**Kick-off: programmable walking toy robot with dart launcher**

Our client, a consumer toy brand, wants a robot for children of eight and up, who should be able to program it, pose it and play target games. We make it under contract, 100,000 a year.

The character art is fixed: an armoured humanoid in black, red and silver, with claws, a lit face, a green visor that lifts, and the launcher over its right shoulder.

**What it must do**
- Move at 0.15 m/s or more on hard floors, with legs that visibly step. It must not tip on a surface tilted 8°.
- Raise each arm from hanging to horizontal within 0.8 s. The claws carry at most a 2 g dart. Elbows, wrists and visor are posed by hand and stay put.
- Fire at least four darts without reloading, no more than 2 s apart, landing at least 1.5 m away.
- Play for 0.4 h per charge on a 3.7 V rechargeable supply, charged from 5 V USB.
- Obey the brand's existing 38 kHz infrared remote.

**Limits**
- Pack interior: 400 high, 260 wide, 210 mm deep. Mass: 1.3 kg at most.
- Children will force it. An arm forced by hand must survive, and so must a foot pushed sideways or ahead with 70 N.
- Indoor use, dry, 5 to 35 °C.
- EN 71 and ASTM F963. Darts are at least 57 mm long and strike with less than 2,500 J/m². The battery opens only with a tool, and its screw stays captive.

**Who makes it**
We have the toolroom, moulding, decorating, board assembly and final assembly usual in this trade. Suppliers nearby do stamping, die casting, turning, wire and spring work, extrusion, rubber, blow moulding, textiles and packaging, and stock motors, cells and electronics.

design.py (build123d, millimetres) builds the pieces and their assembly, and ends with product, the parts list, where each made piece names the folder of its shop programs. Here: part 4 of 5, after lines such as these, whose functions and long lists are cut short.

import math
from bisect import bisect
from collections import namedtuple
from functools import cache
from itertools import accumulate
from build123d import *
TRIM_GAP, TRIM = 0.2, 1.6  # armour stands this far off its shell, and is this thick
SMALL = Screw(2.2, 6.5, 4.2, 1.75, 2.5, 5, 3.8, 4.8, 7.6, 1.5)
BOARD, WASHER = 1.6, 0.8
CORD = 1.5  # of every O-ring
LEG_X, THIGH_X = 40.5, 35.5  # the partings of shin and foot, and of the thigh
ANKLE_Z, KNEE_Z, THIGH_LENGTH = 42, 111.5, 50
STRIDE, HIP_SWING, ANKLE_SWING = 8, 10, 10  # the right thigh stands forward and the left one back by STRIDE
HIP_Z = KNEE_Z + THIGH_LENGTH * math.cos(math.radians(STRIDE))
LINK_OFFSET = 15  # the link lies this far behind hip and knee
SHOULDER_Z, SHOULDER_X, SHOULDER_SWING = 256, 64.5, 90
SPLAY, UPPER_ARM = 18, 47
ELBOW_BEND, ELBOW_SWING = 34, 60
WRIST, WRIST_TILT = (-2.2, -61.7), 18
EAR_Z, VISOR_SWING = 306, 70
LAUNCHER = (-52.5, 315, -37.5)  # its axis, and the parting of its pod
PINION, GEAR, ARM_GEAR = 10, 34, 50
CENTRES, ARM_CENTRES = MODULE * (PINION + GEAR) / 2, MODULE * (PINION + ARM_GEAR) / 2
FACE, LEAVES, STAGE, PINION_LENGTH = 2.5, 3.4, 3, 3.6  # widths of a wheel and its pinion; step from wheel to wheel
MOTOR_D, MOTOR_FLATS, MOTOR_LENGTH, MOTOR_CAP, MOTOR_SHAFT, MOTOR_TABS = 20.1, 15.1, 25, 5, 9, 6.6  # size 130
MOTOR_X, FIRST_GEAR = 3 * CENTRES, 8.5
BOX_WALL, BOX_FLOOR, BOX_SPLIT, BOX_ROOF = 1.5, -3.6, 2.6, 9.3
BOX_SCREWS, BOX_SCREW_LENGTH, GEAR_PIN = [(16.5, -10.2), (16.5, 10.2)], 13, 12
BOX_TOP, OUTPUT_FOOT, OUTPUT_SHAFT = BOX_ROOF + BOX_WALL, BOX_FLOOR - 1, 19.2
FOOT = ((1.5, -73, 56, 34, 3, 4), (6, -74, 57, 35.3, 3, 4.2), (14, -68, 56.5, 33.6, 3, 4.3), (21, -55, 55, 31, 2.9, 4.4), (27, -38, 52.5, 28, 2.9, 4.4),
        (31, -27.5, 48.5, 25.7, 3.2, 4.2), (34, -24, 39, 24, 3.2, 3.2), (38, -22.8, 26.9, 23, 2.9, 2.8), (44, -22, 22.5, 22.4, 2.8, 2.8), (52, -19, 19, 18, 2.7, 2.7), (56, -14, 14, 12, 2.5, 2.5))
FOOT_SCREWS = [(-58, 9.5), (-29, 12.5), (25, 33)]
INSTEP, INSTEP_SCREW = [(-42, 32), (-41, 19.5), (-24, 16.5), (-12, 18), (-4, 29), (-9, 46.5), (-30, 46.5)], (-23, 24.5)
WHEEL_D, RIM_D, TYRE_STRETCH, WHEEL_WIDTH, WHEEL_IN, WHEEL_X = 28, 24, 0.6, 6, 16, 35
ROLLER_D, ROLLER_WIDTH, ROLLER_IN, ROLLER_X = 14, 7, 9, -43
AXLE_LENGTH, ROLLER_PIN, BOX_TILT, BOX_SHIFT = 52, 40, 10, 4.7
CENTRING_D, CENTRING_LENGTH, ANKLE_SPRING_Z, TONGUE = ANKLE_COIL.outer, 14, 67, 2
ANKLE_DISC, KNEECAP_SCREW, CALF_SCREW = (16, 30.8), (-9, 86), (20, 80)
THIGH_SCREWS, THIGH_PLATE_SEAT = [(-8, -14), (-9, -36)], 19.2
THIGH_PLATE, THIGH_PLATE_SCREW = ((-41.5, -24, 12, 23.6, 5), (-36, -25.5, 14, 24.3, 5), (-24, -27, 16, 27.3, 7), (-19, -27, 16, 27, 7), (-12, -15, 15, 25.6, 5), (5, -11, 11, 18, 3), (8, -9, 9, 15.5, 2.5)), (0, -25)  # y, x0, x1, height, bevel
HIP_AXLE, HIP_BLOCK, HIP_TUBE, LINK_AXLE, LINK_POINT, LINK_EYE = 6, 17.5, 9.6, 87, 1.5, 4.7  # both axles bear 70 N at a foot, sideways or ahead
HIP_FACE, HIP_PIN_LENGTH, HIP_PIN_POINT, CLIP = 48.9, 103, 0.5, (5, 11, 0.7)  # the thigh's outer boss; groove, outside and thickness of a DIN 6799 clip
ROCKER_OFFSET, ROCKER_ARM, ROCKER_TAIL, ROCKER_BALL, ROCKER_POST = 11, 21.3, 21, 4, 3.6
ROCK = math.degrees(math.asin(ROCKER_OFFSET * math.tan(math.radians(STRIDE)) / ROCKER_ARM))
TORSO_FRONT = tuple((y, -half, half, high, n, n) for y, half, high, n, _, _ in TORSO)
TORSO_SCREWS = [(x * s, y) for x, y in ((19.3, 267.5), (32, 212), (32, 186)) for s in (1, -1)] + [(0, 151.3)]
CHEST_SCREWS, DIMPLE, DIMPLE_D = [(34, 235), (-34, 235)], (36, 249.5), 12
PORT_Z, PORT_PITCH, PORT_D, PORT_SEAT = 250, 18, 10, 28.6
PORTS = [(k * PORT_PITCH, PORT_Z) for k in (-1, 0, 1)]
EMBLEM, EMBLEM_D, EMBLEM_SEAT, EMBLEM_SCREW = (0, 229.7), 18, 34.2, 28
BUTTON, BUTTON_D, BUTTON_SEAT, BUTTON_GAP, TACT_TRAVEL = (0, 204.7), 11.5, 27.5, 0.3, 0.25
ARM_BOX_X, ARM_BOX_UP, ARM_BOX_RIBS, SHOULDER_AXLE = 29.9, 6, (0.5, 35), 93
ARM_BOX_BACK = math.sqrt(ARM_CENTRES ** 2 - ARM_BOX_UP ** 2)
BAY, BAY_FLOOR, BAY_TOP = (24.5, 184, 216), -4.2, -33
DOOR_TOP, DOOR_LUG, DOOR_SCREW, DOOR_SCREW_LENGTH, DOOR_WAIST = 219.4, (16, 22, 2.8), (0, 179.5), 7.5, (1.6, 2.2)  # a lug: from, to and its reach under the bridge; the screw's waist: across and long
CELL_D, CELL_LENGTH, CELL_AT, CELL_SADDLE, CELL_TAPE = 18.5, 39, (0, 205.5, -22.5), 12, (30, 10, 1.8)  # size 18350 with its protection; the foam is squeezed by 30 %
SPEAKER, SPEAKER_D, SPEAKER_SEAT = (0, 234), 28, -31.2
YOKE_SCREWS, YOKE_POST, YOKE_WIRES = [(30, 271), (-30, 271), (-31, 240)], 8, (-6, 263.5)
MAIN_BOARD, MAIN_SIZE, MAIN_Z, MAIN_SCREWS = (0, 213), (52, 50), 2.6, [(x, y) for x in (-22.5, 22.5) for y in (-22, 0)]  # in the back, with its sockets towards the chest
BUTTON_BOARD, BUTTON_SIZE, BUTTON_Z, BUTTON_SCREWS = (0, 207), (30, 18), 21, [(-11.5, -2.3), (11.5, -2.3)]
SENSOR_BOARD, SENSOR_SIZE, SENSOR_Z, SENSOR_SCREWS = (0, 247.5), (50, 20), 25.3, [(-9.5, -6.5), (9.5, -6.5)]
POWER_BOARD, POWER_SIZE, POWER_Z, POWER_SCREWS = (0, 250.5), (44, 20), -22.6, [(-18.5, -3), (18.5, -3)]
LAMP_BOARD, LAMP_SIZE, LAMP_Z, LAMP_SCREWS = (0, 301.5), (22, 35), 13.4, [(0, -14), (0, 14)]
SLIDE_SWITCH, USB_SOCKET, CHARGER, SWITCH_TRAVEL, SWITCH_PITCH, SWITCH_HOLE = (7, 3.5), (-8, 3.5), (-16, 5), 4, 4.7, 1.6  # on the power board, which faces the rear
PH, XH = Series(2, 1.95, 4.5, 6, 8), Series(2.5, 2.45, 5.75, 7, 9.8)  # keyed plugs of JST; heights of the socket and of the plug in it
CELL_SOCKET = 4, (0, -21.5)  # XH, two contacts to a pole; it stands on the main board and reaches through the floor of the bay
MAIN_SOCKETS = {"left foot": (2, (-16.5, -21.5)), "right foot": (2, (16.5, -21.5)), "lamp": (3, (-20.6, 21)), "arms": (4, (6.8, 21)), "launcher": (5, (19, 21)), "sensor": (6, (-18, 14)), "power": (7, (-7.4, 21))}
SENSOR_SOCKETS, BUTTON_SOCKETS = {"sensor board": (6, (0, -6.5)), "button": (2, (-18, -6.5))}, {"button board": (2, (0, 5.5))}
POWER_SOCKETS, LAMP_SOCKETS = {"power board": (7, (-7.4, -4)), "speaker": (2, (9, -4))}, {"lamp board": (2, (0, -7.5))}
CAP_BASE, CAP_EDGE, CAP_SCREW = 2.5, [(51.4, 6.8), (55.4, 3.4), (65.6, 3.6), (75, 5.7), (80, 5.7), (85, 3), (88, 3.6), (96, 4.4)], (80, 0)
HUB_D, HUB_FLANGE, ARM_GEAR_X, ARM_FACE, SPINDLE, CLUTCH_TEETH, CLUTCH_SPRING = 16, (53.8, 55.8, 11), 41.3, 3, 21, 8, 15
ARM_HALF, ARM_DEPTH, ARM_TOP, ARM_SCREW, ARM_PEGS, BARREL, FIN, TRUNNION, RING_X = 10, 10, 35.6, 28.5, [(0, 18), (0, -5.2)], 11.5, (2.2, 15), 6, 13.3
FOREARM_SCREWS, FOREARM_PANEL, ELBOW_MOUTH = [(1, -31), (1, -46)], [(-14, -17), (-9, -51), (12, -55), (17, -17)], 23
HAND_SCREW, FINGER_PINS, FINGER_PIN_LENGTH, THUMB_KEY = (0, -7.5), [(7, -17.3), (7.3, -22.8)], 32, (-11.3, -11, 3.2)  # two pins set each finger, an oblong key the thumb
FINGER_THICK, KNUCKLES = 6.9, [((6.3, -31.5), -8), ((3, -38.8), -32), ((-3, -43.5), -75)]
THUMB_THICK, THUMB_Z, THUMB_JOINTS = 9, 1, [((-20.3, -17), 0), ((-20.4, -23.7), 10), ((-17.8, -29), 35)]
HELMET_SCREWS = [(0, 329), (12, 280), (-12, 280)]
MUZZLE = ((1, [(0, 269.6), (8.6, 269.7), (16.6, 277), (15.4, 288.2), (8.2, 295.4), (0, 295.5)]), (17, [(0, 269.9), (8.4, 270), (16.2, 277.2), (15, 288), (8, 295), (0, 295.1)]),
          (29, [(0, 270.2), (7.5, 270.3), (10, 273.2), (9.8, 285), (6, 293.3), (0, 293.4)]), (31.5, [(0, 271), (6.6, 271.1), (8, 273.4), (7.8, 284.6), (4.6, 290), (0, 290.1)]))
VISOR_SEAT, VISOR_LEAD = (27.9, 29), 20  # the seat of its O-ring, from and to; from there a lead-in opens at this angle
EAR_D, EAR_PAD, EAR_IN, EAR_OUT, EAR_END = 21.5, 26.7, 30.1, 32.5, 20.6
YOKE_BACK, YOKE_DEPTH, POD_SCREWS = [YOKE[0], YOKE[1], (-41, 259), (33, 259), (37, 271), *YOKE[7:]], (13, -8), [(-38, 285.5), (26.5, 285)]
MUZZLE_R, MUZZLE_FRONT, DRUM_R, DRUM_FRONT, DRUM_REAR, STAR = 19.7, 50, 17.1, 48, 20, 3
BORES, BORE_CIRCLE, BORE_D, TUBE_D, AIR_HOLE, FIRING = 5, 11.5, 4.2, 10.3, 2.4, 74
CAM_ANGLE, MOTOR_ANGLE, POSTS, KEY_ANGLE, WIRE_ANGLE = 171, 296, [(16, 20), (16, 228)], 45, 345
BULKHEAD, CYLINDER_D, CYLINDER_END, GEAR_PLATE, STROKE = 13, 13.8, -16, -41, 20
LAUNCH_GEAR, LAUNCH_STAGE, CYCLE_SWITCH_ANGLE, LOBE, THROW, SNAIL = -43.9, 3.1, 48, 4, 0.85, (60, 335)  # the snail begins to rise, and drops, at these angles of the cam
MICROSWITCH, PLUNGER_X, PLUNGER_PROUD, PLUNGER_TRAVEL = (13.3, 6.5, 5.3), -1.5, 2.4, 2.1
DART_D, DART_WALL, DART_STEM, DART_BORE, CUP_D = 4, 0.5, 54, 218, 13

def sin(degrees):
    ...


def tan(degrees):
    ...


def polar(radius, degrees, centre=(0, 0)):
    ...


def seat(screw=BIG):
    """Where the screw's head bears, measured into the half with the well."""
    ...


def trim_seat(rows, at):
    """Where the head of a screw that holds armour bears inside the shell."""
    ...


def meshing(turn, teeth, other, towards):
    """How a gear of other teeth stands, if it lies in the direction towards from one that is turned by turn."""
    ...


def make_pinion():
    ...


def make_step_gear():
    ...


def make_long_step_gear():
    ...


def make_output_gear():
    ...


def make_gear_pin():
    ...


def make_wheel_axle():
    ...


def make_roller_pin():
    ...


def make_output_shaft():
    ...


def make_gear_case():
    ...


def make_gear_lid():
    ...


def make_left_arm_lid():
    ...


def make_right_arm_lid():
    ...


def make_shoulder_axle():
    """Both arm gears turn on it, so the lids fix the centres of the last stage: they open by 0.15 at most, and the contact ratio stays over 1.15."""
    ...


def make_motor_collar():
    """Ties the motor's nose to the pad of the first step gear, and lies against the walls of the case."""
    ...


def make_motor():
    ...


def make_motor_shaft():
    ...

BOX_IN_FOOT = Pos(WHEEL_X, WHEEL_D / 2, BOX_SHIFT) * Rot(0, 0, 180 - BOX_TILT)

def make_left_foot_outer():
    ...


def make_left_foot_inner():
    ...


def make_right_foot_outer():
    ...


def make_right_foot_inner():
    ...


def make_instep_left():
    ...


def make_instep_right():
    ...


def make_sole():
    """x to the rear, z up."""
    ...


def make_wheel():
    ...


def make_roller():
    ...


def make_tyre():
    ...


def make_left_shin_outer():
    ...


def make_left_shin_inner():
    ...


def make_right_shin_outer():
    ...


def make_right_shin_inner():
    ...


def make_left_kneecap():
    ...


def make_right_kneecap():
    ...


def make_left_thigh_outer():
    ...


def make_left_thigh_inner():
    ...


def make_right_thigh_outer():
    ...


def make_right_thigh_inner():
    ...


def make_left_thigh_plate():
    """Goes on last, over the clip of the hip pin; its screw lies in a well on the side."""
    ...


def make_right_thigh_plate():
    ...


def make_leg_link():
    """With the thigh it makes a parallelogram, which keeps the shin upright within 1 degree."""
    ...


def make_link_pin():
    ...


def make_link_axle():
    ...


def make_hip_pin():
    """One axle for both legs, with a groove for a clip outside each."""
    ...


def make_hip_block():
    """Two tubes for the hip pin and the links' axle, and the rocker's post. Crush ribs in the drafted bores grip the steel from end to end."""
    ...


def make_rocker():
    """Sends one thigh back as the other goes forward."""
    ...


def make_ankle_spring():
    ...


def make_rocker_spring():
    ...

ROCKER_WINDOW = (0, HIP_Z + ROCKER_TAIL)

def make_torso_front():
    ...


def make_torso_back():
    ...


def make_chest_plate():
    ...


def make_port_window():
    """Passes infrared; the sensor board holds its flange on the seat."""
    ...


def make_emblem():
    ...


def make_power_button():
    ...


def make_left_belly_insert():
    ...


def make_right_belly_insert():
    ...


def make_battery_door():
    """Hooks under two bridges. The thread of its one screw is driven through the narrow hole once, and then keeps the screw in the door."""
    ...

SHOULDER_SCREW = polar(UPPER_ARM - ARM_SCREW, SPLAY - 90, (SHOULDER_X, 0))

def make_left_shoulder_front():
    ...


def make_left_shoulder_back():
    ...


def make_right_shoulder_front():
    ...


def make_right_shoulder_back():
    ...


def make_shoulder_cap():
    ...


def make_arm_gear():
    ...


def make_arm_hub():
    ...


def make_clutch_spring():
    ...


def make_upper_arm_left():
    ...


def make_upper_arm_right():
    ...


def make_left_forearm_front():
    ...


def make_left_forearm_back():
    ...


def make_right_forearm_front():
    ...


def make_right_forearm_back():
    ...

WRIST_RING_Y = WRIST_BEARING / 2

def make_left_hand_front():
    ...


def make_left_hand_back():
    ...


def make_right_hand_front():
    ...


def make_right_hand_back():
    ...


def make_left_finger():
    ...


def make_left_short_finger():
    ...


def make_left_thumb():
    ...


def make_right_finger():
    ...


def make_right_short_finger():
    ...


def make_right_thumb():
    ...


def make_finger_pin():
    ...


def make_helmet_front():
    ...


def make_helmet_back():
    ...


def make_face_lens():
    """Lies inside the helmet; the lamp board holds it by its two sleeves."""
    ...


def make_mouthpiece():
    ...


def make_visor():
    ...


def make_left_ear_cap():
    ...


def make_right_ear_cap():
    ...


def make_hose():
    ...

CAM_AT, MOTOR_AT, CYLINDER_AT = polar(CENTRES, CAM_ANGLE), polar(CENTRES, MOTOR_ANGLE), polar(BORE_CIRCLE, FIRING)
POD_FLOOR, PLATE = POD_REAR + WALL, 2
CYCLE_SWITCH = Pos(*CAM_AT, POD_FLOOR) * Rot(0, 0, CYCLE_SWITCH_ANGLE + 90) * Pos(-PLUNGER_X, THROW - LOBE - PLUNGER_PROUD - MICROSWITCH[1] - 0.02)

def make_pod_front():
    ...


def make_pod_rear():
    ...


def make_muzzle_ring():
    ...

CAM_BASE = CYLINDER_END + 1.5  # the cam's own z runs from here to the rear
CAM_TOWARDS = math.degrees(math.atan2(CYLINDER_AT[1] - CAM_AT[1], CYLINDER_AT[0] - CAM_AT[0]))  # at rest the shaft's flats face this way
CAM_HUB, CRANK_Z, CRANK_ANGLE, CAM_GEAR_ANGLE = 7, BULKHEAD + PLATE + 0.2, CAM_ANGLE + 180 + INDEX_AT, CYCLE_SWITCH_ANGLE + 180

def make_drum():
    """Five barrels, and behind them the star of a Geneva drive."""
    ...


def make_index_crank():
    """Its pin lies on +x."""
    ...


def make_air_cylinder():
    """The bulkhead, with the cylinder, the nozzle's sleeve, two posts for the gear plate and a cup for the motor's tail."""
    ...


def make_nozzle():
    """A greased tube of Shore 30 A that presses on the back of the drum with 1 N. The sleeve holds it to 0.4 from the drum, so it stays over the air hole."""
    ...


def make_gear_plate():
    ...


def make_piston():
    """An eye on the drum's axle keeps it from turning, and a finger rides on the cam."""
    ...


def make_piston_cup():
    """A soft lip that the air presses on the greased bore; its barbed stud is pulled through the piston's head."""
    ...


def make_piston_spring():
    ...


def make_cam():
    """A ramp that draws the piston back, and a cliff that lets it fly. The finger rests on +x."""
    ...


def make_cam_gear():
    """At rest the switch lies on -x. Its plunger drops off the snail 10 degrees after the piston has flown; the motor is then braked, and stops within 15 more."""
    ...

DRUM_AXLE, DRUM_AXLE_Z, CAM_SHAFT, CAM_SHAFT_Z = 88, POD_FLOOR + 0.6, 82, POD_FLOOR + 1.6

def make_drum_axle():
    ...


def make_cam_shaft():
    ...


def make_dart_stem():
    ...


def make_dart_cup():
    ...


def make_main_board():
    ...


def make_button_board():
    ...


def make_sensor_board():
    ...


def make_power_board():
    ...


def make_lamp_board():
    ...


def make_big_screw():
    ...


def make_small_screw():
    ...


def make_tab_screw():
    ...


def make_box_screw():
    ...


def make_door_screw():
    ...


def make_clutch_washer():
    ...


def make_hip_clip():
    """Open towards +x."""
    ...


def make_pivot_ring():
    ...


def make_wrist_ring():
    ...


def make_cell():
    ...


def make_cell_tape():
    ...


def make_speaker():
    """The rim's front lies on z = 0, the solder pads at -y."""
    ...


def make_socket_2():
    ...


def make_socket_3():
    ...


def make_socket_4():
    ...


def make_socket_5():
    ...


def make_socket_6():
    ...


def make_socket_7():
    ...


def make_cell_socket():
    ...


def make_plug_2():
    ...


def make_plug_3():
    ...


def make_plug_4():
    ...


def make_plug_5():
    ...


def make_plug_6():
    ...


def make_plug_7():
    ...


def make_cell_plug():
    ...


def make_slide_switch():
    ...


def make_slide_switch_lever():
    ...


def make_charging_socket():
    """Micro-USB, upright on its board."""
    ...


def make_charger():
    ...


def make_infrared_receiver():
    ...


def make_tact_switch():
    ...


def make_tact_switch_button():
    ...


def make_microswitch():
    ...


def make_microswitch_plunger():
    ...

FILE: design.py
# ---------------------------------------------------------------- where things stand; pairs are (left, right)
SIDES = 1, -1
FRONT, SIDE, OVER = Location(Plane.XZ), Location(Plane.YZ), Rot(180, 0, 0)


def both(at, axis=0):
    """A place and its mirror image, for a piece that is symmetric about its own XZ."""
    plane, flip = Plane(at), lambda v: Vector([-c if k == axis else c for k, c in enumerate(v)])
    return [at, Location(Plane(flip(plane.origin), flip(plane.x_dir), flip(plane.z_dir)))]


def in_legs(frames, *places):
    """Places in the left leg, and then the same in the right one."""
    return [frame * both(at, 2)[k] for k, frame in enumerate(frames) for at in places]


def in_arms(frames, *places):
    return [frame * both(at)[k] for k, frame in enumerate(frames) for at in places]


def from_behind(spots, z):
    """Screws whose heads bear at z, pointing to +z."""
    return [Pos(x, y, z) * OVER for x, y in spots]


def in_boxes(*places):
    """Places in the gearboxes of the left and right foot, and then of the left and right shoulder."""
    return in_legs(LEGS, *(BOX_IN_FOOT * at for at in places)) + in_arms([Location()] * 2, *(ARM_BOX * at for at in places))


def train(turn, *ways):
    """How each gear stands, from the last wheel back to the motor's pinion."""
    return list(accumulate(ways, lambda last, way: meshing(last, GEAR, PINION, way), initial=turn))


HIPS = Pos(0, 0, HIP_Z) * SIDE
THIGHS = [Pos(s * THIGH_X, 0, HIP_Z) * SIDE * Rot(0, 0, s * STRIDE) for s in SIDES]
LINKS = [Pos(s * LEG_X, LINK_OFFSET, HIP_Z) * SIDE * Rot(0, 0, s * STRIDE) for s in SIDES]
LEGS = [Pos(s * LEG_X, s * THIGH_LENGTH * sin(STRIDE)) * SIDE for s in SIDES]
ROCKER = FRONT * Pos(0, HIP_Z, ROCKER_OFFSET) * Rot(0, 0, -ROCK)
SHOULDERS = [FRONT * Pos(0, SHOULDER_Z)] * 2
ELBOWS = [SHOULDERS[0] * Pos(s * SHOULDER_X, 0) * Rot(0, 0, s * SPLAY) * Pos(0, -UPPER_ARM) for s in SIDES]
FOREARMS = [at * Rot(-ELBOW_BEND, 0, 0) for at in ELBOWS]
HANDS = [at * Pos(s * WRIST[0], WRIST[1]) * Rot(0, 0, -s * WRIST_TILT) for s, at in zip(SIDES, FOREARMS)]
ARM_BOX = Location(Plane((ARM_BOX_X, ARM_BOX_BACK, SHOULDER_Z + ARM_BOX_UP), (0, 0, -1), (1, 0, 0)))
CLUTCH = Pos(ARM_GEAR_X, 0, SHOULDER_Z) * SIDE
ARM_PINION = CLUTCH * Pos(ARM_BOX_BACK, ARM_BOX_UP, -0.3) * Rot(0, 0, meshing(0, ARM_GEAR, PINION, math.degrees(math.atan2(ARM_BOX_UP, ARM_BOX_BACK))))
EARS = [Location(Plane((s * EAR_OUT, 0, EAR_Z), (0, -s, 0), (-s, 0, 0))) for s in SIDES]
POD, GUN = FRONT * Pos(0, 0, LAUNCHER[2]), FRONT * Pos(*LAUNCHER)
GUN_MOTOR, PISTON, DART = GUN * Pos(*MOTOR_AT, GEAR_PLATE), GUN * Pos(*CYLINDER_AT), GUN * Pos(*polar(BORE_CIRCLE, DART_BORE), DRUM_REAR + 2)
BOX_TURNS, GUN_TURNS = train(0, 0, 0, 0), train(CAM_GEAR_ANGLE, CAM_ANGLE + 180, CAM_ANGLE, CAM_ANGLE + 180, MOTOR_ANGLE)
BOX_GEARS = [Pos(k * CENTRES, 0, FIRST_GEAR - (2 - k) * STAGE) * Rot(0, 0, BOX_TURNS[k]) * OVER for k in range(3)]
GUN_GEARS = [GUN * Pos(*((0, 0) if k % 2 else CAM_AT), LAUNCH_GEAR - (3 - k) * LAUNCH_STAGE) * Rot(0, 0, GUN_TURNS[k]) * OVER for k in range(4)]
MOTORS = [*in_boxes(Pos(MOTOR_X, 0)), GUN_MOTOR * Rot(0, 0, MOTOR_ANGLE) * OVER]
ON_SHAFT = Pos(0, 0, MOTOR_SHAFT - PINION_LENGTH - 0.1)
KEYPAD, SENSOR, LAMP = (FRONT * Pos(*at, z) for at, z in ((BUTTON_BOARD, BUTTON_Z), (SENSOR_BOARD, SENSOR_Z), (LAMP_BOARD, LAMP_Z)))
MAIN, POWER = (FRONT * Pos(*at, z) * Rot(0, 180, 0) for at, z in ((MAIN_BOARD, MAIN_Z), (POWER_BOARD, POWER_Z)))
BOARDS = {"Main": (MAIN, MAIN_SCREWS, MAIN_SOCKETS), "Sensor": (SENSOR, SENSOR_SCREWS, SENSOR_SOCKETS), "Button": (KEYPAD, BUTTON_SCREWS, BUTTON_SOCKETS),
          "Power": (POWER, POWER_SCREWS, POWER_SOCKETS), "Lamp": (LAMP, LAMP_SCREWS, LAMP_SOCKETS)}
TACT, SLIDE = FRONT * Pos(*BUTTON, BUTTON_Z + BOARD), POWER * Pos(*SLIDE_SWITCH, BOARD)
CELL_ON, CELL_PLUG, SPEAKER_ON = FRONT * Pos(*CELL_AT), MAIN * Pos(*CELL_SOCKET[1], BOARD), FRONT * Pos(*SPEAKER, SPEAKER_SEAT) * Rot(0, 180, 90)
SOCKETS = {name: board * Pos(*at) * Rot(0, 180, 0) for board, _, sockets in BOARDS.values() for name, (_, at) in sockets.items()}
WAYS = {name: ways for _, _, sockets in BOARDS.values() for name, (ways, _) in sockets.items()}


def sockets_of(ways):
    return [name for name in SOCKETS if WAYS[name] == ways]


# ---------------------------------------------------------------- wiring
WIRE, CELL_WIRE, BEND = 1, 1.2, 3.6  # 26 and 24 AWG


def point(frame, *local):
    return (frame * Pos(*local)).position


def way(frame, *local):
    return [round(c, 4) for c in point(frame, *local) - frame.position]


def lead(colour, corners, d=WIRE):
    """A wire through corners (body, point), each of them rounded."""
    points, through = [Vector(p) for _, p in corners], []
    ways = [(b - a).normalized() for a, b in zip(points, points[1:])]
    for k, (body, _) in enumerate(corners):
        come, go = ways[max(k - 1, 0)], ways[min(k, len(ways) - 1)]
        leg = BEND * tan(come.get_angle(go) / 2)
        ends = [(points[k] - come * leg, come), (points[k] + go * leg, go)] if leg > 0.01 else [(points[k], go)]
        through += [[body, [round(c, 2) for c in p], [round(c, 3) for c in along]] for p, along in ends]
    return {"d": d, "finish": f"{colour} pvc", "through": through}


def pins(name, out=BEND + 0.1):
    """The first two corners of each wire of a plug."""
    return [[("torso", point(SOCKETS[name], (k - (WAYS[name] - 1) / 2) * PH.pitch, 0, PH.plug + run)) for run in (0, out)] for k in range(WAYS[name])]


def over_board(name):
    """The same, and then up over the main board's top edge."""
    return [[*start, ("torso", start[1][1] + Vector(0, 0, 2 * BEND + 0.3))] for start in pins(name)]


def loom(starts, run, ends, apart=(0.5, 0.5, 0), colours=("red", "black", "white", "yellow", "blue", "green", "orange")):
    """Wires side by side; run gives the corners that they share."""
    shift = lambda k: Vector(apart) * (len(starts) - 1 - 2 * k)
    return [lead(colours[k], [*start, *((body, Vector(p) + shift(k)) for body, p in run), *end[::-1]]) for k, (start, end) in enumerate(zip(starts, ends))]


def fixed(*points):
    return [("torso", p) for p in points]


def foot_wires(k, side):
    s, thigh, leg, box = SIDES[k], THIGHS[k], LEGS[k], in_boxes(Location())[k]
    run = fixed((s * 19, -15.6, 178.5), (s * 16, 7.5, 178), (s * 11.5, 7.5, HIP_Z))
    run += [(f"{side} hip", point(thigh, x, y, s * z)) for x, y, z in ((8.2, 0, -16), (8.2, 0, -6), (3.5, -11, -2), (2, -38, 3), (-7, -46, 5), (-7, -54, 5))]
    run += [(f"{side} knee", point(leg, x, y, s * z)) for x, y, z in ((0, 102, 0), (0, 94, 0), (12.5, 80, 4.3), (13.5, 62, 4.3))]
    run += [(f"{side} ankle", point(leg, x, y, s * z)) for x, y, z in ((14, 50, 3), (16, 39, -8))]
    ends = [[(f"{side} ankle", point(box, x, y, z)) for x, z in ((MOTOR_X - 1, -27.5), (18.5, -27.5), (18.5, -17))] for y in (s * MOTOR_TABS, -s * MOTOR_TABS)]
    return loom(pins(f"{side} foot", 5), run, ends, (0.5, -0.5, 0))


def arm_wires(k):
    s, box = SIDES[k], in_boxes(Location())[2 + k]
    ends = [fixed(point(box, MOTOR_X - 1, y, -27.4), point(box, MOTOR_X - 12.5, y, -27.4)) for y in (-s * MOTOR_TABS, s * MOTOR_TABS)]
    return loom(over_board("arms")[2 - 2 * k:4 - 2 * k], [], ends)


def launcher_run(x, y):
    """From the main board under the shoulders' axle, through the back and the yoke into the pod."""
    return fixed((x - 11, 6, 244), (x, 14, YOKE_WIRES[1] - 0.3), (x, y, YOKE_WIRES[1]), (-22, y, 278), (-27, y, 287), point(GUN, 14, -14, -LAUNCHER[2] - y))


def wiring():
    terminals = [point(MOTORS[4], 0, y, -MOTOR_LENGTH - 3) for y in (MOTOR_TABS + 0.4, -MOTOR_TABS - 0.4)]
    contacts = [point(GUN * CYCLE_SWITCH, x, -2.3, MICROSWITCH[2] / 2 + 0.25) for x in (-5.08, 0)]
    in_pod = [point(GUN, *polar(r, angle), z) for r, angle, z in ((18.4, WIRE_ANGLE, -12), (18.4, WIRE_ANGLE, -47), (14, 15, -51), (15, 60, -52))]
    slack = fixed((18, -18, 217.5), (-23, -19, 218), (-23, -19, 259), (0, -13.6, 259))  # 130 long, so that the chest lies beside the back while it is plugged in
    launcher, (ways, _) = over_board("launcher"), CELL_SOCKET
    cell = [fixed(*(point(CELL_ON, x, y, 2 * k - 3) for x, y in ((CELL_LENGTH / 2, -5.5), (CELL_LENGTH / 2 + 3.7, -5.5), (CELL_LENGTH / 2 + 3.7, -14))),
                  *(point(CELL_PLUG, (ways / 2 - 0.5 - k) * XH.pitch, 0, XH.plug + run) for run in (16.7 - 2 * k, 0))) for k in range(ways)]
    speaker = [fixed(*(point(SPEAKER_ON, x, y, z) for x, z in ((start, -4.3), (5.2, -4.3), (5.2, -20.3)))) for start, y in ((1.3, -8), (-2, -10))]
    return [
        *foot_wires(0, "left"), *foot_wires(1, "right"), *arm_wires(0), *arm_wires(1),
        *loom(over_board("power"), [], [[*end, ("torso", end[1][1] + Vector(0, -10, -5))] for end in pins("power board", 6)]),
        *loom(pins("sensor", 5), slack, pins("sensor board"), (0, 0.4, 0.3)),
        *loom(pins("button board"), fixed((-28, -9, 222), (-28, -13.6, 241)), pins("button"), (0.3, 0.4, 0.4), ("white", "black")),
        *loom(over_board("lamp")[::2], fixed((19, -5.5, 243), (0, -4, 259), (0, 0, 282)), pins("lamp board", 5.4)),
        *loom(pins("speaker")[::-1], [], speaker[::-1]),
        *(lead(colour, corners, CELL_WIRE) for colour, corners in zip(("black", "black", "red", "red"), cell)),
        *loom(launcher[:2], launcher_run(YOKE_WIRES[0] - 1.6, 39.2), [fixed(p, p + Vector(0, -8, 0), *round_post) for p, round_post in zip(terminals, ([point(GUN, 2, -19, -4)], []))]),
        *loom(launcher[3:], launcher_run(YOKE_WIRES[0] + 1.6, 41.6) + fixed(*in_pod), [fixed(p, p + Vector(0, -8, 0)) for p in contacts], colours=("white", "blue")),
    ]


if __name__ == "__main__":
    big_screw, small_screw, tab_screw, box_screw, pivot_ring = make_big_screw(), make_small_screw(), make_tab_screw(), make_box_screw(), make_pivot_ring()
    gear_case, gear_lid, gear_pin, motor, motor_shaft, motor_collar = make_gear_case(), make_gear_lid(), make_gear_pin(), make_motor(), make_motor_shaft(), make_motor_collar()
    pinion, step_gear, output_gear, output_shaft, wheel_axle = make_pinion(), make_step_gear(), make_output_gear(), make_output_shaft(), make_wheel_axle()
    wheel, tyre, roller, roller_pin, sole, instep_left, instep_right = make_wheel(), make_tyre(), make_roller(), make_roller_pin(), make_sole(), make_instep_left(), make_instep_right()
    ankle_spring, leg_link, link_pin, hip_clip = make_ankle_spring(), make_leg_link(), make_link_pin(), make_hip_clip()
    arm_gear, arm_hub, clutch_spring, clutch_washer, shoulder_cap = make_arm_gear(), make_arm_hub(), make_clutch_spring(), make_clutch_washer(), make_shoulder_cap()
    upper_arm_left, upper_arm_right, wrist_ring, finger_pin = make_upper_arm_left(), make_upper_arm_right(), make_wrist_ring(), make_finger_pin()
    left_finger, left_short_finger, right_finger, right_short_finger = make_left_finger(), make_left_short_finger(), make_right_finger(), make_right_short_finger()
    port_window = make_port_window()
    socket_2, socket_3, socket_4, socket_5, socket_6, socket_7 = make_socket_2(), make_socket_3(), make_socket_4(), make_socket_5(), make_socket_6(), make_socket_7()
    plug_2, plug_3, plug_4, plug_5, plug_6, plug_7 = make_plug_2(), make_plug_3(), make_plug_4(), make_plug_5(), make_plug_6(), make_plug_7()
    on_axle = [Pos(WHEEL_X, WHEEL_D / 2, z) for z in (WHEEL_IN, -WHEEL_IN - WHEEL_WIDTH)]
    fingers = [Pos(0, 0, k * (FINGER_THICK + 0.02) + 0.01) for k in (1, 0, -1, -2)]
    instep_seat, spindle_end = trim_seat(FOOT, INSTEP_SCREW), ARM_FACE + SPINDLE

    assembly = Compound(children=[
        FRONT * make_torso_back(),  # Torso back-1
        FRONT * make_torso_front(),  # Torso front-1
        *[FRONT * at * big_screw for at in from_behind(TORSO_SCREWS, -seat())],  # Torso screw
        FRONT * make_chest_plate(),  # Chest plate-1
        *[FRONT * at * small_screw for at in from_behind(CHEST_SCREWS, trim_seat(TORSO_FRONT, CHEST_SCREWS[0])) + from_behind([EMBLEM], EMBLEM_SCREW)],  # Chest screw
        *[FRONT * Pos(*at, PORT_SEAT) * port_window for at in PORTS],  # Port window
        FRONT * Pos(*EMBLEM, EMBLEM_SEAT) * make_emblem(),  # Emblem-1
        FRONT * Pos(*BUTTON, BUTTON_SEAT) * make_power_button(),  # Power button-1
        FRONT * make_left_belly_insert(),  # Left belly insert-1
        FRONT * make_right_belly_insert(),  # Right belly insert-1
        FRONT * Pos(0, 0, BAY_TOP) * make_battery_door(),  # Battery door-1
        FRONT * Pos(*DOOR_SCREW, BAY_TOP - TRIM) * OVER * make_door_screw(),  # Door screw-1
        FRONT * Pos(*CELL_AT[:2], BAY_TOP) * make_cell_tape(),  # Cell tape-1
        CELL_ON * Rot(0, 90, 0) * make_cell(),  # Cell-1
        CELL_PLUG * make_cell_socket(),  # Cell socket-1
        CELL_PLUG * make_cell_plug(),  # Cell plug-1
        SPEAKER_ON * make_speaker(),  # Speaker-1
        MAIN * make_main_board(),  # Main board-1
        SENSOR * make_sensor_board(),  # Sensor board-1
        KEYPAD * make_button_board(),  # Button board-1
        POWER * make_power_board(),  # Power board-1
        LAMP * make_lamp_board(),  # Lamp board-1
        *[board * at * small_screw for board, spots, _ in BOARDS.values() for at in from_behind(spots, 0)],  # Board screw
        TACT * make_tact_switch(),  # Tact switch-1
        TACT * make_tact_switch_button(),  # Tact switch button-1
        SLIDE * make_slide_switch(),  # Slide switch-1
        SLIDE * make_slide_switch_lever(),  # Slide switch lever-1
        POWER * Pos(*USB_SOCKET, BOARD) * make_charging_socket(),  # Charging socket-1
        POWER * Pos(*CHARGER, BOARD) * make_charger(),  # Charger-1
        FRONT * Pos(*PORTS[1], SENSOR_Z + BOARD) * make_infrared_receiver(),  # Infrared receiver-1
        *[SOCKETS[name] * socket_2 for name in sockets_of(2)],  # Socket 2 way
        *[SOCKETS[name] * socket_3 for name in sockets_of(3)],  # Socket 3 way
        *[SOCKETS[name] * socket_4 for name in sockets_of(4)],  # Socket 4 way
        *[SOCKETS[name] * socket_5 for name in sockets_of(5)],  # Socket 5 way
        *[SOCKETS[name] * socket_6 for name in sockets_of(6)],  # Socket 6 way
        *[SOCKETS[name] * socket_7 for name in sockets_of(7)],  # Socket 7 way
        *[SOCKETS[name] * plug_2 for name in sockets_of(2)],  # Plug 2 way
        *[SOCKETS[name] * plug_3 for name in sockets_of(3)],  # Plug 3 way
        *[SOCKETS[name] * plug_4 for name in sockets_of(4)],  # Plug 4 way
        *[SOCKETS[name] * plug_5 for name in sockets_of(5)],  # Plug 5 way
        *[SOCKETS[name] * plug_6 for name in sockets_of(6)],  # Plug 6 way
        *[SOCKETS[name] * plug_7 for name in sockets_of(7)],  # Plug 7 way

        *[at * gear_case for at in in_boxes(Location())],  # Gear case
        *[at * gear_lid for at in in_boxes(Location())[:2]],  # Gear lid
        both(ARM_BOX)[0] * make_left_arm_lid(),  # Left arm lid-1
        both(ARM_BOX)[1] * make_right_arm_lid(),  # Right arm lid-1
        Pos(-SHOULDER_AXLE / 2, 0, SHOULDER_Z) * SIDE * make_shoulder_axle(),  # Shoulder axle-1
        *[at * motor_collar for at in in_boxes(Location())],  # Motor collar
        *[at * box_screw for at in in_boxes(*from_behind(BOX_SCREWS, BOX_FLOOR - BOX_WALL))],  # Gearbox screw
        *[at * gear_pin for at in in_boxes(*(Pos(k * CENTRES, 0, 1.4 * k - 5.1) for k in (1, 2)))],  # Gear pin
        *[at * motor for at in MOTORS],  # Motor
        *[at * motor_shaft for at in MOTORS],  # Motor shaft
        *[at * pinion for at in [*in_boxes(Pos(MOTOR_X, 0) * Rot(0, 0, BOX_TURNS[3]) * ON_SHAFT), GUN_MOTOR * Rot(0, 0, GUN_TURNS[4]) * OVER * Pos(0, 0, GEAR_PLATE - LAUNCH_GEAR - (PINION_LENGTH - FACE) / 2), *both(ARM_PINION)]],  # Pinion
        *[at * step_gear for at in in_boxes(*BOX_GEARS[1:]) + GUN_GEARS[2:]],  # Step gear
        *[at * output_gear for at in in_boxes(BOX_GEARS[0])],  # Output gear
        *[at * output_shaft for at in both(ARM_BOX * Pos(0, 0, OUTPUT_FOOT))],  # Output shaft

        LEGS[0] * make_left_foot_outer(),  # Left foot outer-1
        LEGS[0] * make_left_foot_inner(),  # Left foot inner-1
        LEGS[1] * make_right_foot_outer(),  # Right foot outer-1
        LEGS[1] * make_right_foot_inner(),  # Right foot inner-1
        *[at * big_screw for at in in_legs(LEGS, *from_behind(FOOT_SCREWS, -seat()))],  # Foot screw
        *[at * instep_left for at in LEGS],  # Instep left
        *[at * instep_right for at in LEGS],  # Instep right
        *[at * small_screw for at in in_legs(LEGS, *from_behind([INSTEP_SCREW], instep_seat), Pos(*INSTEP_SCREW, -instep_seat))],  # Instep screw
        *[at * Rot(-90, 0, 0) * sole for at in LEGS],  # Sole
        *[at * wheel_axle for at in in_legs(LEGS, Pos(WHEEL_X, WHEEL_D / 2, -AXLE_LENGTH / 2))],  # Wheel axle
        *[at * wheel for at in in_legs(LEGS, *on_axle)],  # Wheel
        *[at * tyre for at in in_legs(LEGS, *on_axle)],  # Tyre
        *[at * roller_pin for at in in_legs(LEGS, Pos(ROLLER_X, ROLLER_D / 2, -ROLLER_PIN / 2))],  # Roller pin
        *[at * roller for at in in_legs(LEGS, *(Pos(ROLLER_X, ROLLER_D / 2, z) for z in (ROLLER_IN, -ROLLER_IN - ROLLER_WIDTH)))],  # Roller
        *[at * Pos(-CENTRING_LENGTH / 2, ANKLE_SPRING_Z) * Rot(0, 90, 0) * ankle_spring for at in LEGS],  # Ankle spring
        LEGS[0] * make_left_shin_outer(),  # Left shin outer-1
        LEGS[0] * make_left_shin_inner(),  # Left shin inner-1
        LEGS[1] * make_right_shin_outer(),  # Right shin outer-1
        LEGS[1] * make_right_shin_inner(),  # Right shin inner-1
        *[at * big_screw for at in in_legs(LEGS, *from_behind([CALF_SCREW, (0, ANKLE_Z)], -seat()))],  # Shin screw
        *[at * tab_screw for at in in_legs(LEGS, *from_behind([KNEECAP_SCREW], -seat()))],  # Kneecap screw
        LEGS[0] * Rot(0, -90, 0) * make_left_kneecap(),  # Left kneecap-1
        LEGS[1] * Rot(0, -90, 0) * make_right_kneecap(),  # Right kneecap-1
        *[at * Pos(LINK_OFFSET, KNEE_Z, -5) * link_pin for at in LEGS],  # Link pin
        *[at * leg_link for at in LINKS],  # Leg link
        THIGHS[0] * make_left_thigh_outer(),  # Left thigh outer-1
        THIGHS[0] * make_left_thigh_inner(),  # Left thigh inner-1
        THIGHS[1] * make_right_thigh_outer(),  # Right thigh outer-1
        THIGHS[1] * make_right_thigh_inner(),  # Right thigh inner-1
        *[at * big_screw for at in in_legs(THIGHS, *from_behind([*THIGH_SCREWS, (0, -THIGH_LENGTH)], -seat()))],  # Thigh screw
        THIGHS[0] * make_left_thigh_plate(),  # Left thigh plate-1
        THIGHS[1] * make_right_thigh_plate(),  # Right thigh plate-1
        *[at * small_screw for at in in_legs(THIGHS, Pos(*THIGH_PLATE_SCREW, THIGH_PLATE_SEAT + SMALL.floor))],  # Plate screw
        HIPS * make_hip_block(),  # Hip block-1
        HIPS * Pos(0, 0, -HIP_PIN_LENGTH / 2) * make_hip_pin(),  # Hip pin-1
        *[at * hip_clip for at in both(HIPS * Pos(0, 0, HIP_FACE + 0.15) * Rot(0, 0, -90))],  # Hip clip
        HIPS * Pos(LINK_OFFSET, 0, -LINK_AXLE / 2) * make_link_axle(),  # Link axle-1
        ROCKER * make_rocker(),  # Rocker-1
        FRONT * Pos(CENTRING_LENGTH / 2, ROCKER_WINDOW[1], ROCKER_OFFSET) * Rot(0, -90, 0) * make_rocker_spring(),  # Rocker spring-1

        *[at * arm_gear for at in both(CLUTCH)],  # Arm gear
        *[at * arm_hub for at in both(CLUTCH)],  # Arm hub
        *[at * clutch_spring for at in both(CLUTCH * Pos(0, 0, spindle_end - CLUTCH_SPRING))],  # Clutch spring
        *[at * clutch_washer for at in both(CLUTCH * Pos(0, 0, spindle_end))],  # Clutch washer
        *[at * big_screw for at in both(CLUTCH * Pos(0, 0, spindle_end + WASHER))],  # Clutch screw
        SHOULDERS[0] * make_left_shoulder_front(),  # Left shoulder front-1
        SHOULDERS[0] * make_left_shoulder_back(),  # Left shoulder back-1
        SHOULDERS[1] * make_right_shoulder_front(),  # Right shoulder front-1
        SHOULDERS[1] * make_right_shoulder_back(),  # Right shoulder back-1
        *[at * big_screw for at in in_arms(SHOULDERS, *from_behind([SHOULDER_SCREW], -seat()))],  # Shoulder screw
        *[at * tab_screw for at in in_arms(SHOULDERS, *from_behind([CAP_SCREW], -seat()))],  # Cap screw
        *[at * shoulder_cap for at in both(Pos(0, 0, SHOULDER_Z))],  # Shoulder cap
        *[at * Rot(0, 90, 0) * upper_arm_left for at in ELBOWS],  # Upper arm left
        *[at * Rot(0, 90, 0) * upper_arm_right for at in ELBOWS],  # Upper arm right
        *[at * Pos(s * RING_X, 0) * Rot(0, 90, 0) * pivot_ring for at in ELBOWS for s in SIDES],  # Elbow ring
        FOREARMS[0] * make_left_forearm_front(),  # Left forearm front-1
        FOREARMS[0] * make_left_forearm_back(),  # Left forearm back-1
        FOREARMS[1] * make_right_forearm_front(),  # Right forearm front-1
        FOREARMS[1] * make_right_forearm_back(),  # Right forearm back-1
        *[at * big_screw for at in in_arms(FOREARMS, *from_behind(FOREARM_SCREWS, -seat()))],  # Forearm screw
        HANDS[0] * make_left_hand_front(),  # Left hand front-1
        HANDS[0] * make_left_hand_back(),  # Left hand back-1
        HANDS[1] * make_right_hand_front(),  # Right hand front-1
        HANDS[1] * make_right_hand_back(),  # Right hand back-1
        *[at * small_screw for at in in_arms(HANDS, *from_behind([HAND_SCREW], -seat(SMALL)))],  # Hand screw
        *[at * Pos(0, WRIST_RING_Y) * Rot(90, 0, 0) * wrist_ring for at in HANDS],  # Wrist ring
        *[at * finger_pin for at in in_arms(HANDS, *(Pos(*spot, -FINGER_PIN_LENGTH / 2) for spot in FINGER_PINS))],  # Finger pin
        *[HANDS[0] * at * left_finger for at in fingers[:2]],  # Left finger
        *[HANDS[0] * at * left_short_finger for at in fingers[2:]],  # Left short finger
        *[HANDS[1] * at * right_finger for at in fingers[:2]],  # Right finger
        *[HANDS[1] * at * right_short_finger for at in fingers[2:]],  # Right short finger
        HANDS[0] * Pos(0, 0, THUMB_Z) * make_left_thumb(),  # Left thumb-1
        HANDS[1] * Pos(0, 0, THUMB_Z) * make_right_thumb(),  # Right thumb-1

        FRONT * make_helmet_front(),  # Helmet front-1
        FRONT * make_helmet_back(),  # Helmet back-1
        *[FRONT * at * big_screw for at in from_behind(HELMET_SCREWS, -seat())],  # Helmet screw
        FRONT * make_face_lens(),  # Face lens-1
        FRONT * Pos(0, 0, MUZZLE[-1][0] - 0.5) * make_mouthpiece(),  # Mouthpiece-1
        Pos(0, 0, EAR_Z) * make_visor(),  # Visor-1
        EARS[0] * make_left_ear_cap(),  # Left ear cap-1
        EARS[1] * make_right_ear_cap(),  # Right ear cap-1
        *[at * Pos(0, 0, EAR_OUT - VISOR_SEAT[0] - CORD / 2 - 0.05) * pivot_ring for at in EARS],  # Visor ring

        FRONT * make_hose(),  # Hose-1

        POD * make_pod_front(),  # Pod front-1
        POD * make_pod_rear(),  # Pod rear-1
        *[POD * at * big_screw for at in from_behind(POD_SCREWS + YOKE_SCREWS, -seat())],  # Pod screw
        GUN * make_muzzle_ring(),  # Muzzle ring-1
        GUN * make_drum(),  # Drum-1
        GUN * Pos(0, 0, DRUM_AXLE_Z) * make_drum_axle(),  # Drum axle-1
        GUN * make_air_cylinder(),  # Air cylinder-1
        GUN * make_gear_plate(),  # Gear plate-1
        *[GUN * at * small_screw for at in from_behind([polar(*at) for at in POSTS], GEAR_PLATE - PLATE)],  # Gear plate screw
        PISTON * make_nozzle(),  # Nozzle-1
        PISTON * make_piston(),  # Piston-1
        PISTON * make_piston_cup(),  # Piston cup-1
        PISTON * Pos(0, 0, GEAR_PLATE) * make_piston_spring(),  # Piston spring-1
        GUN * Pos(*CAM_AT, CAM_SHAFT_Z) * Rot(0, 0, CAM_TOWARDS) * make_cam_shaft(),  # Cam shaft-1
        GUN * Pos(*CAM_AT, CAM_BASE) * Rot(0, 0, CAM_TOWARDS) * OVER * make_cam(),  # Cam-1
        GUN * Pos(*CAM_AT, CRANK_Z) * Rot(0, 0, CRANK_ANGLE) * make_index_crank(),  # Index crank-1
        GUN_GEARS[0] * make_cam_gear(),  # Cam gear-1
        GUN_GEARS[1] * make_long_step_gear(),  # Long step gear-1
        GUN * CYCLE_SWITCH * make_microswitch(),  # Microswitch-1
        GUN * CYCLE_SWITCH * make_microswitch_plunger(),  # Microswitch plunger-1
        DART * make_dart_stem(),  # Dart stem-1
        DART * Pos(0, 0, DART_STEM - 4) * make_dart_cup(),  # Dart cup-1
    ])

    BLACK, RED, SILVER, GUNMETAL, NATURAL = "#262626 plastic", "#c8102e plastic", "#d2d2d4 paint", "#6a6a78 paint", "#ece8d8 plastic"
    BOTH, UP, AHEAD, BEHIND = list(enumerate(("left", "right"))), [0, 0, 1], [0, -1, 0], [0, 1, 0]
    BOXES = dict(zip(("left foot", "right foot", "left arm", "right arm"), in_boxes(Location())))
    LIDS, STAGE_RATIO = ["Gear lid-1", "Gear lid-2", "Left arm lid-1", "Right arm lid-1"], -GEAR / PINION
    MOTOR = "brushed DC motor size 130 with knurled shaft and a PTC in its end cap, 3.7 V, 9100 rpm, 1 mN m at 4500 rpm and 0.5 A"

    def made(material, finish, *names):
        return {name: {"folder": name.lower().replace(" ", "_"), "material": material, "finish": finish} for name in names}

    def bought(what, *names, **more):
        return {name: {"bought": what, **more} for name in names}

    def pairs(*names):
        return [f"{side} {name}" for name in names for side in ("Left", "Right")]

    def copies(name, count, k=0):
        """The copies of a piece that belong to limb or gearbox k."""
        return [f"{name}-{k * count + n}" for n in range(1, count + 1)]

    def own(side, *names):
        return [f"{side.capitalize()} {name}-1" for name in names]

    def one(k, *names):
        return [f"{name}-{k + 1}" for name in names]

    def plugged(kind, names):
        return [f"{kind} {WAYS[name]} way-{sockets_of(WAYS[name]).index(name) + 1}" for name in names]

    def xyz(frame, *local):
        return [round(c, 4) for c in point(frame, *local)]

    def hinge(name, on, frame, at=(0, 0), axis=(0, 0, 1), **more):
        return {"name": name, "type": "hinge", "on": on, "moves": name, "at": xyz(frame, *at), "axis": way(frame, *axis), **more}

    def slide(name, on, frame, at, axis, travel, **more):
        return {**hinge(name, on, frame, at, axis, **more), "type": "slide", "range": [0, travel]}

    def put(what, come, travel=40, **more):
        return {"put": [what] if isinstance(what, str) else what, "from": come, "travel": travel, **more}

    def group(name, first, *steps):
        return {"group": name, "steps": [{"put": [first] if isinstance(first, str) else first}, *steps]}

    def geared(follows, drive, ratio, *between):
        return {"follows": follows, "drive": drive, "ratio": ratio, "between": list(between)}

    def gearbox_steps(k, name):
        top, under = way(BOXES[name], 0, 0, 1), way(BOXES[name], 0, 0, -1)
        shaft = one(k, "Wheel axle") if k < 2 else one(k - 2, "Output shaft")
        return [group(f"{name} motor", one(k, "Motor", "Motor shaft"), put(one(k, "Motor collar"), top), put(one(k, "Pinion"), top)), group(f"{name} output", shaft, put(one(k, "Output gear"), under)),
                group(f"{name} gearbox", one(k, "Gear case"), put(copies("Gear pin", 2, k), top), put(f"@{name} motor", top), put(f"@{name} output", top),
                      *(put(gear, top) for gear in copies("Step gear", 2, k)), put(LIDS[k], top), put(copies("Gearbox screw", 2, k), under),
                      *([put(f"@wheel {2 * k + 1}", top), put(f"@wheel {2 * k + 2}", under)] if k < 2 else [put(f"Pinion-{k + 4}", top)]))]

    def leg_steps(k, side):
        out, inward, insteps = [SIDES[k], 0, 0], [-SIDES[k], 0, 0], one(k, "Instep left", "Instep right")[::SIDES[k]]
        rollers, screws = copies("Roller", 2, k), copies("Instep screw", 2, k)
        return [group(f"{side} rollers", one(k, "Roller pin"), put(rollers[0], out), put(rollers[1], inward)),
                group(f"{side} running gear", one(k, "Sole"), put([f"@{side} foot gearbox", f"@{side} rollers"], UP)),
                group(f"{side} foot outer", own(side, "foot outer"), put(insteps[0], out), put(screws[0], inward)),
                group(f"{side} leg", own(side, "foot inner"), put(insteps[1], inward), put(screws[1], out), put(f"@{side} running gear", out, 70),
                      put(f"@{side} foot outer", out), put(copies("Foot screw", 3, k), inward, 50), put(own(side, "shin inner"), inward), put(one(k, "Ankle spring"), out), put(one(k, "Link pin"), out),
                      put(one(k, "Leg link"), out), put(own(side, "shin outer"), out), put(copies("Shin screw", 2, k), inward, 50), put(own(side, "thigh inner"), inward), put(own(side, "thigh outer"), out),
                      put(copies("Thigh screw", 3, k), inward), put(own(side, "kneecap"), AHEAD, 60), put(one(k, "Kneecap screw"), inward, 50))]

    def arm_steps(k, side):
        out, hand, forearm, rings = [SIDES[k], 0, 0], lambda *v: way(HANDS[k], *v), lambda *v: way(FOREARMS[k], *v), copies("Elbow ring", 2, k)
        fingers = copies(f"{side.capitalize()} finger", 2) + copies(f"{side.capitalize()} short finger", 2)
        return [group(f"{side} hand", own(side, "hand back"), put(copies("Finger pin", 2, k), hand(0, 0, 1)), *(put(finger, hand(0, 0, 1)) for finger in fingers[::-1]), put(own(side, "thumb"), hand(0, 0, 1)),
                      put(own(side, "hand front"), hand(0, 0, 1)), put(one(k, "Hand screw"), hand(0, 0, -1)), put(one(k, "Wrist ring"), hand(0, 1, 0), 15)),
                group(f"{side} upper arm", one(k, "Upper arm right"), put(one(k, "Upper arm left"), forearm(1, 0, 0)), put(rings[0], forearm(1, 0, 0)), put(rings[1], forearm(-1, 0, 0))),
                group(f"{side} forearm", own(side, "forearm back"), put(f"@{side} hand", forearm(0, 0, 1)), put(f"@{side} upper arm", forearm(0, 0, 1)),
                      put(own(side, "forearm front"), forearm(0, 0, 1), 60), put(copies("Forearm screw", 2, k), forearm(0, 0, -1))),
                group(f"{side} clutch", one(k, "Arm gear"), *(put(copy, out) for copy in one(k, "Arm hub", "Clutch spring", "Clutch washer", "Clutch screw"))),
                group(f"{side} arm", own(side, "shoulder back"), put(f"@{side} clutch", AHEAD), put(f"@{side} forearm", AHEAD, 60), put(own(side, "shoulder front"), AHEAD),
                      put(one(k, "Shoulder screw"), BEHIND), put(one(k, "Shoulder cap"), UP), put(one(k, "Cap screw"), BEHIND))]

    def hip_steps(k, side):
        out = [SIDES[k], 0, 0]
        return [put(f"@{side} leg", out, 60), put(one(k, "Hip clip"), UP, 20), put(own(side, "thigh plate"), way(Rot(0, -SIDES[k] * 22, 0), *out)), put(one(k, "Plate screw"), out)]

    def board_steps(name, *parts):
        board, _, sockets = BOARDS[name]
        return group(f"{name.lower()} board", f"{name} board-1", put(plugged("Socket", sockets), way(board, 0, 0, -1)), *(put(part, way(board, 0, 0, 1)) for part in parts))

    def mounting(name):
        """A board and its screws."""
        owners, under = [owner for owner, (_, spots, _) in BOARDS.items() for _ in spots], way(BOARDS[name][0], 0, 0, -1)
        return [put(f"@{name.lower()} board", under), put([f"Board screw-{n}" for n, owner in enumerate(owners, 1) if owner == name], under)]

    product = {
        "name": "Programmable walking toy robot with dart launcher",
        "yearly": 100000,
        "pieces": {
            **made("ABS", BLACK, "Torso back", "Torso front", "Battery door", "Emblem", "Power button", "Sole", "Helmet front", "Helmet back",
                   *pairs("foot outer", "foot inner", "shin outer", "shin inner", "thigh outer", "thigh inner", "shoulder front", "shoulder back", "forearm front", "forearm back", "finger", "short finger", "thumb", "ear cap")),
            **made("ABS", RED, "Shoulder cap", "Drum", *pairs("belly insert", "thigh plate", "kneecap")),
            **made("ABS", SILVER, "Instep left", "Instep right", "Mouthpiece", "Muzzle ring", *pairs("hand front", "hand back")),
            **made("ABS", GUNMETAL, "Chest plate", "Upper arm left", "Upper arm right", "Pod front", "Pod rear"),
            **made("ABS", "#f0d8a0 plastic", "Dart stem"),
            **made("PC", "#0c5a40 plastic", "Visor"), **made("PC", "#0c2024 plastic", "Face lens", "Port window"),
            **made("acetal (POM)", NATURAL, "Pinion", "Step gear", "Long step gear", "Output gear", "Arm gear", "Arm hub", "Cam gear", "Index crank", "Piston"), **made("PA6", NATURAL, "Cam"),
            **made("acetal (POM)", BLACK, "Gear case", "Gear lid", *pairs("arm lid"), "Motor collar", "Wheel", "Roller", "Leg link", "Hip block", "Rocker", "Air cylinder", "Gear plate"),
            **made("TPE", "black rubber", "Tyre", "Hose", "Nozzle", "Piston cup"), **made("TPE", "#f0645f plastic", "Dart cup"),
            **made("stainless steel 304", "stainless steel", "Gear pin", "Output shaft", "Wheel axle", "Roller pin", "Link pin", "Link axle", "Finger pin", "Drum axle", "Cam shaft", "Hip pin", "Shoulder axle"),
            **made("spring steel", "spring steel", "Ankle spring", "Rocker spring", "Clutch spring", "Piston spring"),
            **made("FR4", "green plastic", "Main board", "Sensor board", "Button board", "Power board", "Lamp board"),
            **bought("TAPPING 2.6x8", "Torso screw", "Foot screw", "Shin screw", "Thigh screw", "Clutch screw", "Shoulder screw", "Forearm screw", "Helmet screw", "Pod screw"),
            **bought("TAPPING 2.2x6.5", "Chest screw", "Board screw", "Instep screw", "Plate screw", "Hand screw", "Gear plate screw"),
            **bought("captive tapping screw 2.2 x 7.5 with a waisted shank", "Door screw", material="zinc steel", finish="zinc steel", grams=0.3,
                     threads=[{"male": True, "d": SMALL.d, "pitch": -0.8, "from": [0, 0, -DOOR_WAIST[1]], "to": [0, 0, -DOOR_SCREW_LENGTH]}]),
            **bought("TAPPING 2.6x12", "Kneecap screw", "Cap screw"), **bought("TAPPING 2.2x13", "Gearbox screw"),
            **bought("large washer ISO 7093 M3", "Clutch washer", material="zinc steel"), **bought("DIN6799 5", "Hip clip"),
            **bought("ORING 6x1.5", "Elbow ring", "Visor ring"), **bought("ORING 12x1.5", "Wrist ring"),
            **bought(MOTOR, "Motor", material="zinc steel", finish="zinc steel", grams=16.6),
            **bought(MOTOR, "Motor shaft", material="steel", finish="steel", grams=0.3),
            **bought("lithium-ion cell 18350 in a steel can, 3.7 V, 850 mAh, 10 C, with leads, protection board and thermistor", "Cell", material="steel can, lithium-ion", finish="blue plastic", grams=25),
            **bought("self-adhesive foam tape 30 x 10 x 1.8", "Cell tape", material="foam", finish="white", grams=0.1),
            **bought("mylar-cone toy speaker, 28 mm, 8 ohm, 0.5 W", "Speaker", material="zinc steel", finish="zinc steel", grams=5.5),
            **bought("slide switch SS12D10, 3 A", "Slide switch", material="zinc steel", finish="zinc steel", grams=1.5),
            **bought("slide switch SS12D10, 3 A", "Slide switch lever", material="pom", finish="black plastic", grams=0.3),
            **bought("upright micro-USB socket, 6.5 mm high", "Charging socket", material="zinc steel", finish="zinc steel", grams=0.5),
            **bought("linear charger for one lithium-ion cell, SO-8, set to 0.25 A", "Charger", material="pa6", finish="black plastic", grams=0.08),
            **bought("surface-mounted infrared receiver for 38 kHz, 4 x 4 x 0.8", "Infrared receiver", material="pa6", finish="black plastic", grams=0.03),
            **bought("push switch PTS645, 5 mm high, 1.6 N", "Tact switch", material="pa6", finish="black plastic", grams=0.25),
            **bought("push switch PTS645, 5 mm high, 1.6 N", "Tact switch button", material="pom", finish="grey plastic", grams=0.03),
            **bought("long-stroke snap-action switch D2HW, pin plunger, trips at 0.8 of 2.1 mm, 2 A", "Microswitch", material="pbt", finish="black plastic", grams=0.7),
            **bought("long-stroke snap-action switch D2HW, pin plunger, trips at 0.8 of 2.1 mm, 2 A", "Microswitch plunger", material="pbt", finish="red plastic", grams=0.01),
            **{f"{kind} {ways} way": {"bought": f"keyed {kind.lower()} JST PH, {ways} way, 2 A", "material": "pa6", "finish": "white plastic", "grams": 0.05 * ways} for kind in ("Socket", "Plug") for ways in range(2, 8)},
            **{f"Cell {kind}": {"bought": f"keyed {kind} JST XH, 4 way, 3 A a contact, 6 A a pole", "material": "pa6", "finish": "white plastic", "grams": 0.4} for kind in ("socket", "plug")},
        },
        "bodies": {
            "torso": ["Torso back-1"],
            **{body: members for k, side in BOTH for body, members in {
                f"{side} hip": own(side, "thigh outer", "thigh inner", "thigh plate") + copies("Thigh screw", 3, k) + one(k, "Plate screw"),
                f"{side} link": one(k, "Leg link"),
                f"{side} knee": own(side, "shin outer", "shin inner", "kneecap") + copies("Shin screw", 2, k) + one(k, "Kneecap screw", "Link pin", "Ankle spring"),
                f"{side} ankle": own(side, "foot outer", "foot inner") + one(k, "Instep left", "Instep right", "Sole", "Gear case", "Gear lid", "Motor", "Motor collar")
                + copies("Foot screw", 3, k) + copies("Instep screw", 2, k) + copies("Gearbox screw", 2, k) + copies("Gear pin", 2, k),
                f"{side} wheels": one(k, "Wheel axle", "Output gear") + copies("Wheel", 2, k) + copies("Tyre", 2, k),
                f"{side} rollers": one(k, "Roller pin") + copies("Roller", 2, k),
                f"{side} arm output": [f"Output shaft-{k + 1}", f"Output gear-{k + 3}", f"Pinion-{k + 6}"],
                f"{side} shoulder": own(side, "shoulder front", "shoulder back") + copies("Elbow ring", 2, k)
                + one(k, "Arm gear", "Arm hub", "Clutch spring", "Clutch washer", "Clutch screw", "Shoulder screw", "Cap screw", "Shoulder cap", "Upper arm left", "Upper arm right"),
                f"{side} elbow": own(side, "forearm front", "forearm back") + copies("Forearm screw", 2, k),
                f"{side} wrist": own(side, "hand front", "hand back", "thumb") + one(k, "Hand screw", "Wrist ring") + copies("Finger pin", 2, k) + copies(f"{side.capitalize()} finger", 2) + copies(f"{side.capitalize()} short finger", 2),
            }.items()},
            **{f"{name} rotor": one(k, "Motor shaft", "Pinion") for k, name in enumerate([*BOXES, "launcher"])},
            **{f"{name} gear {n}": [f"Step gear-{2 * k + n}"] for k, name in enumerate(BOXES) for n in (1, 2)},
            **{f"launcher gear {n}": [gear] for n, gear in enumerate(("Long step gear-1", "Step gear-9", "Step gear-10"), 1)},
            "rocker": ["Rocker-1"], "visor": ["Visor-1"], "cam": ["Cam shaft-1", "Cam-1", "Cam gear-1", "Index crank-1"], "piston": ["Piston-1", "Piston cup-1"], "drum": ["Drum-1"],
            "dart": ["Dart stem-1", "Dart cup-1"], "plunger": ["Microswitch plunger-1"], "button": ["Power button-1"], "contact": ["Tact switch button-1"], "switch": ["Slide switch lever-1"],
        },
        "joins": [
            *([*pair, "press"] for pair in [
                *(one(k, "Pinion", "Motor shaft") for k in range(5)), *(one(k, "Tyre", "Wheel") for k in range(4)),
                *(pair for k, _ in BOTH for pair in (
                    one(k, "Output gear", "Wheel axle"), *([wheel, f"Wheel axle-{k + 1}"] for wheel in copies("Wheel", 2, k)), *([roller, f"Roller pin-{k + 1}"] for roller in copies("Roller", 2, k)),
                    [f"Output gear-{k + 3}", f"Output shaft-{k + 1}"], [f"Pinion-{k + 6}", f"Output shaft-{k + 1}"])),
                ["Hip pin-1", "Hip block-1"], ["Link axle-1", "Hip block-1"], ["Shoulder axle-1", "Left arm lid-1"], ["Hose-1", "Left ear cap-1"], ["Drum axle-1", "Air cylinder-1"], ["Nozzle-1", "Air cylinder-1"], ["Cell plug-1", "Cell socket-1"],
                *([copy, "Cam shaft-1"] for copy in ("Cam-1", "Cam gear-1", "Index crank-1")), *zip(plugged("Plug", SOCKETS), plugged("Socket", SOCKETS))]),
            *([socket, f"{board} board-1", "solder"] for board, (_, _, names) in BOARDS.items() for socket in plugged("Socket", names)),
            ["Tact switch-1", "Button board-1", "solder"], ["Slide switch-1", "Power board-1", "solder"], ["Cell socket-1", "Main board-1", "solder"],
            ["Charging socket-1", "Power board-1", "solder"], ["Charger-1", "Power board-1", "solder"], ["Infrared receiver-1", "Sensor board-1", "solder"],
            ["Piston cup-1", "Piston-1", "snap"], *([clip, "Hip pin-1", "snap"] for clip in copies("Hip clip", 2)),
            *([*pair, "glue"] for pair in [  # solvent cement between ABS and ABS, cyanoacrylate over a primer elsewhere; the tape has its own
                ["Left belly insert-1", "Torso front-1"], ["Right belly insert-1", "Torso front-1"], ["Mouthpiece-1", "Helmet front-1"], *(one(k, "Upper arm left", "Upper arm right") for k, _ in BOTH),
                ["Dart cup-1", "Dart stem-1"], ["Microswitch-1", "Pod rear-1"], ["Speaker-1", "Torso back-1"], ["Cell tape-1", "Battery door-1"]]),
        ],
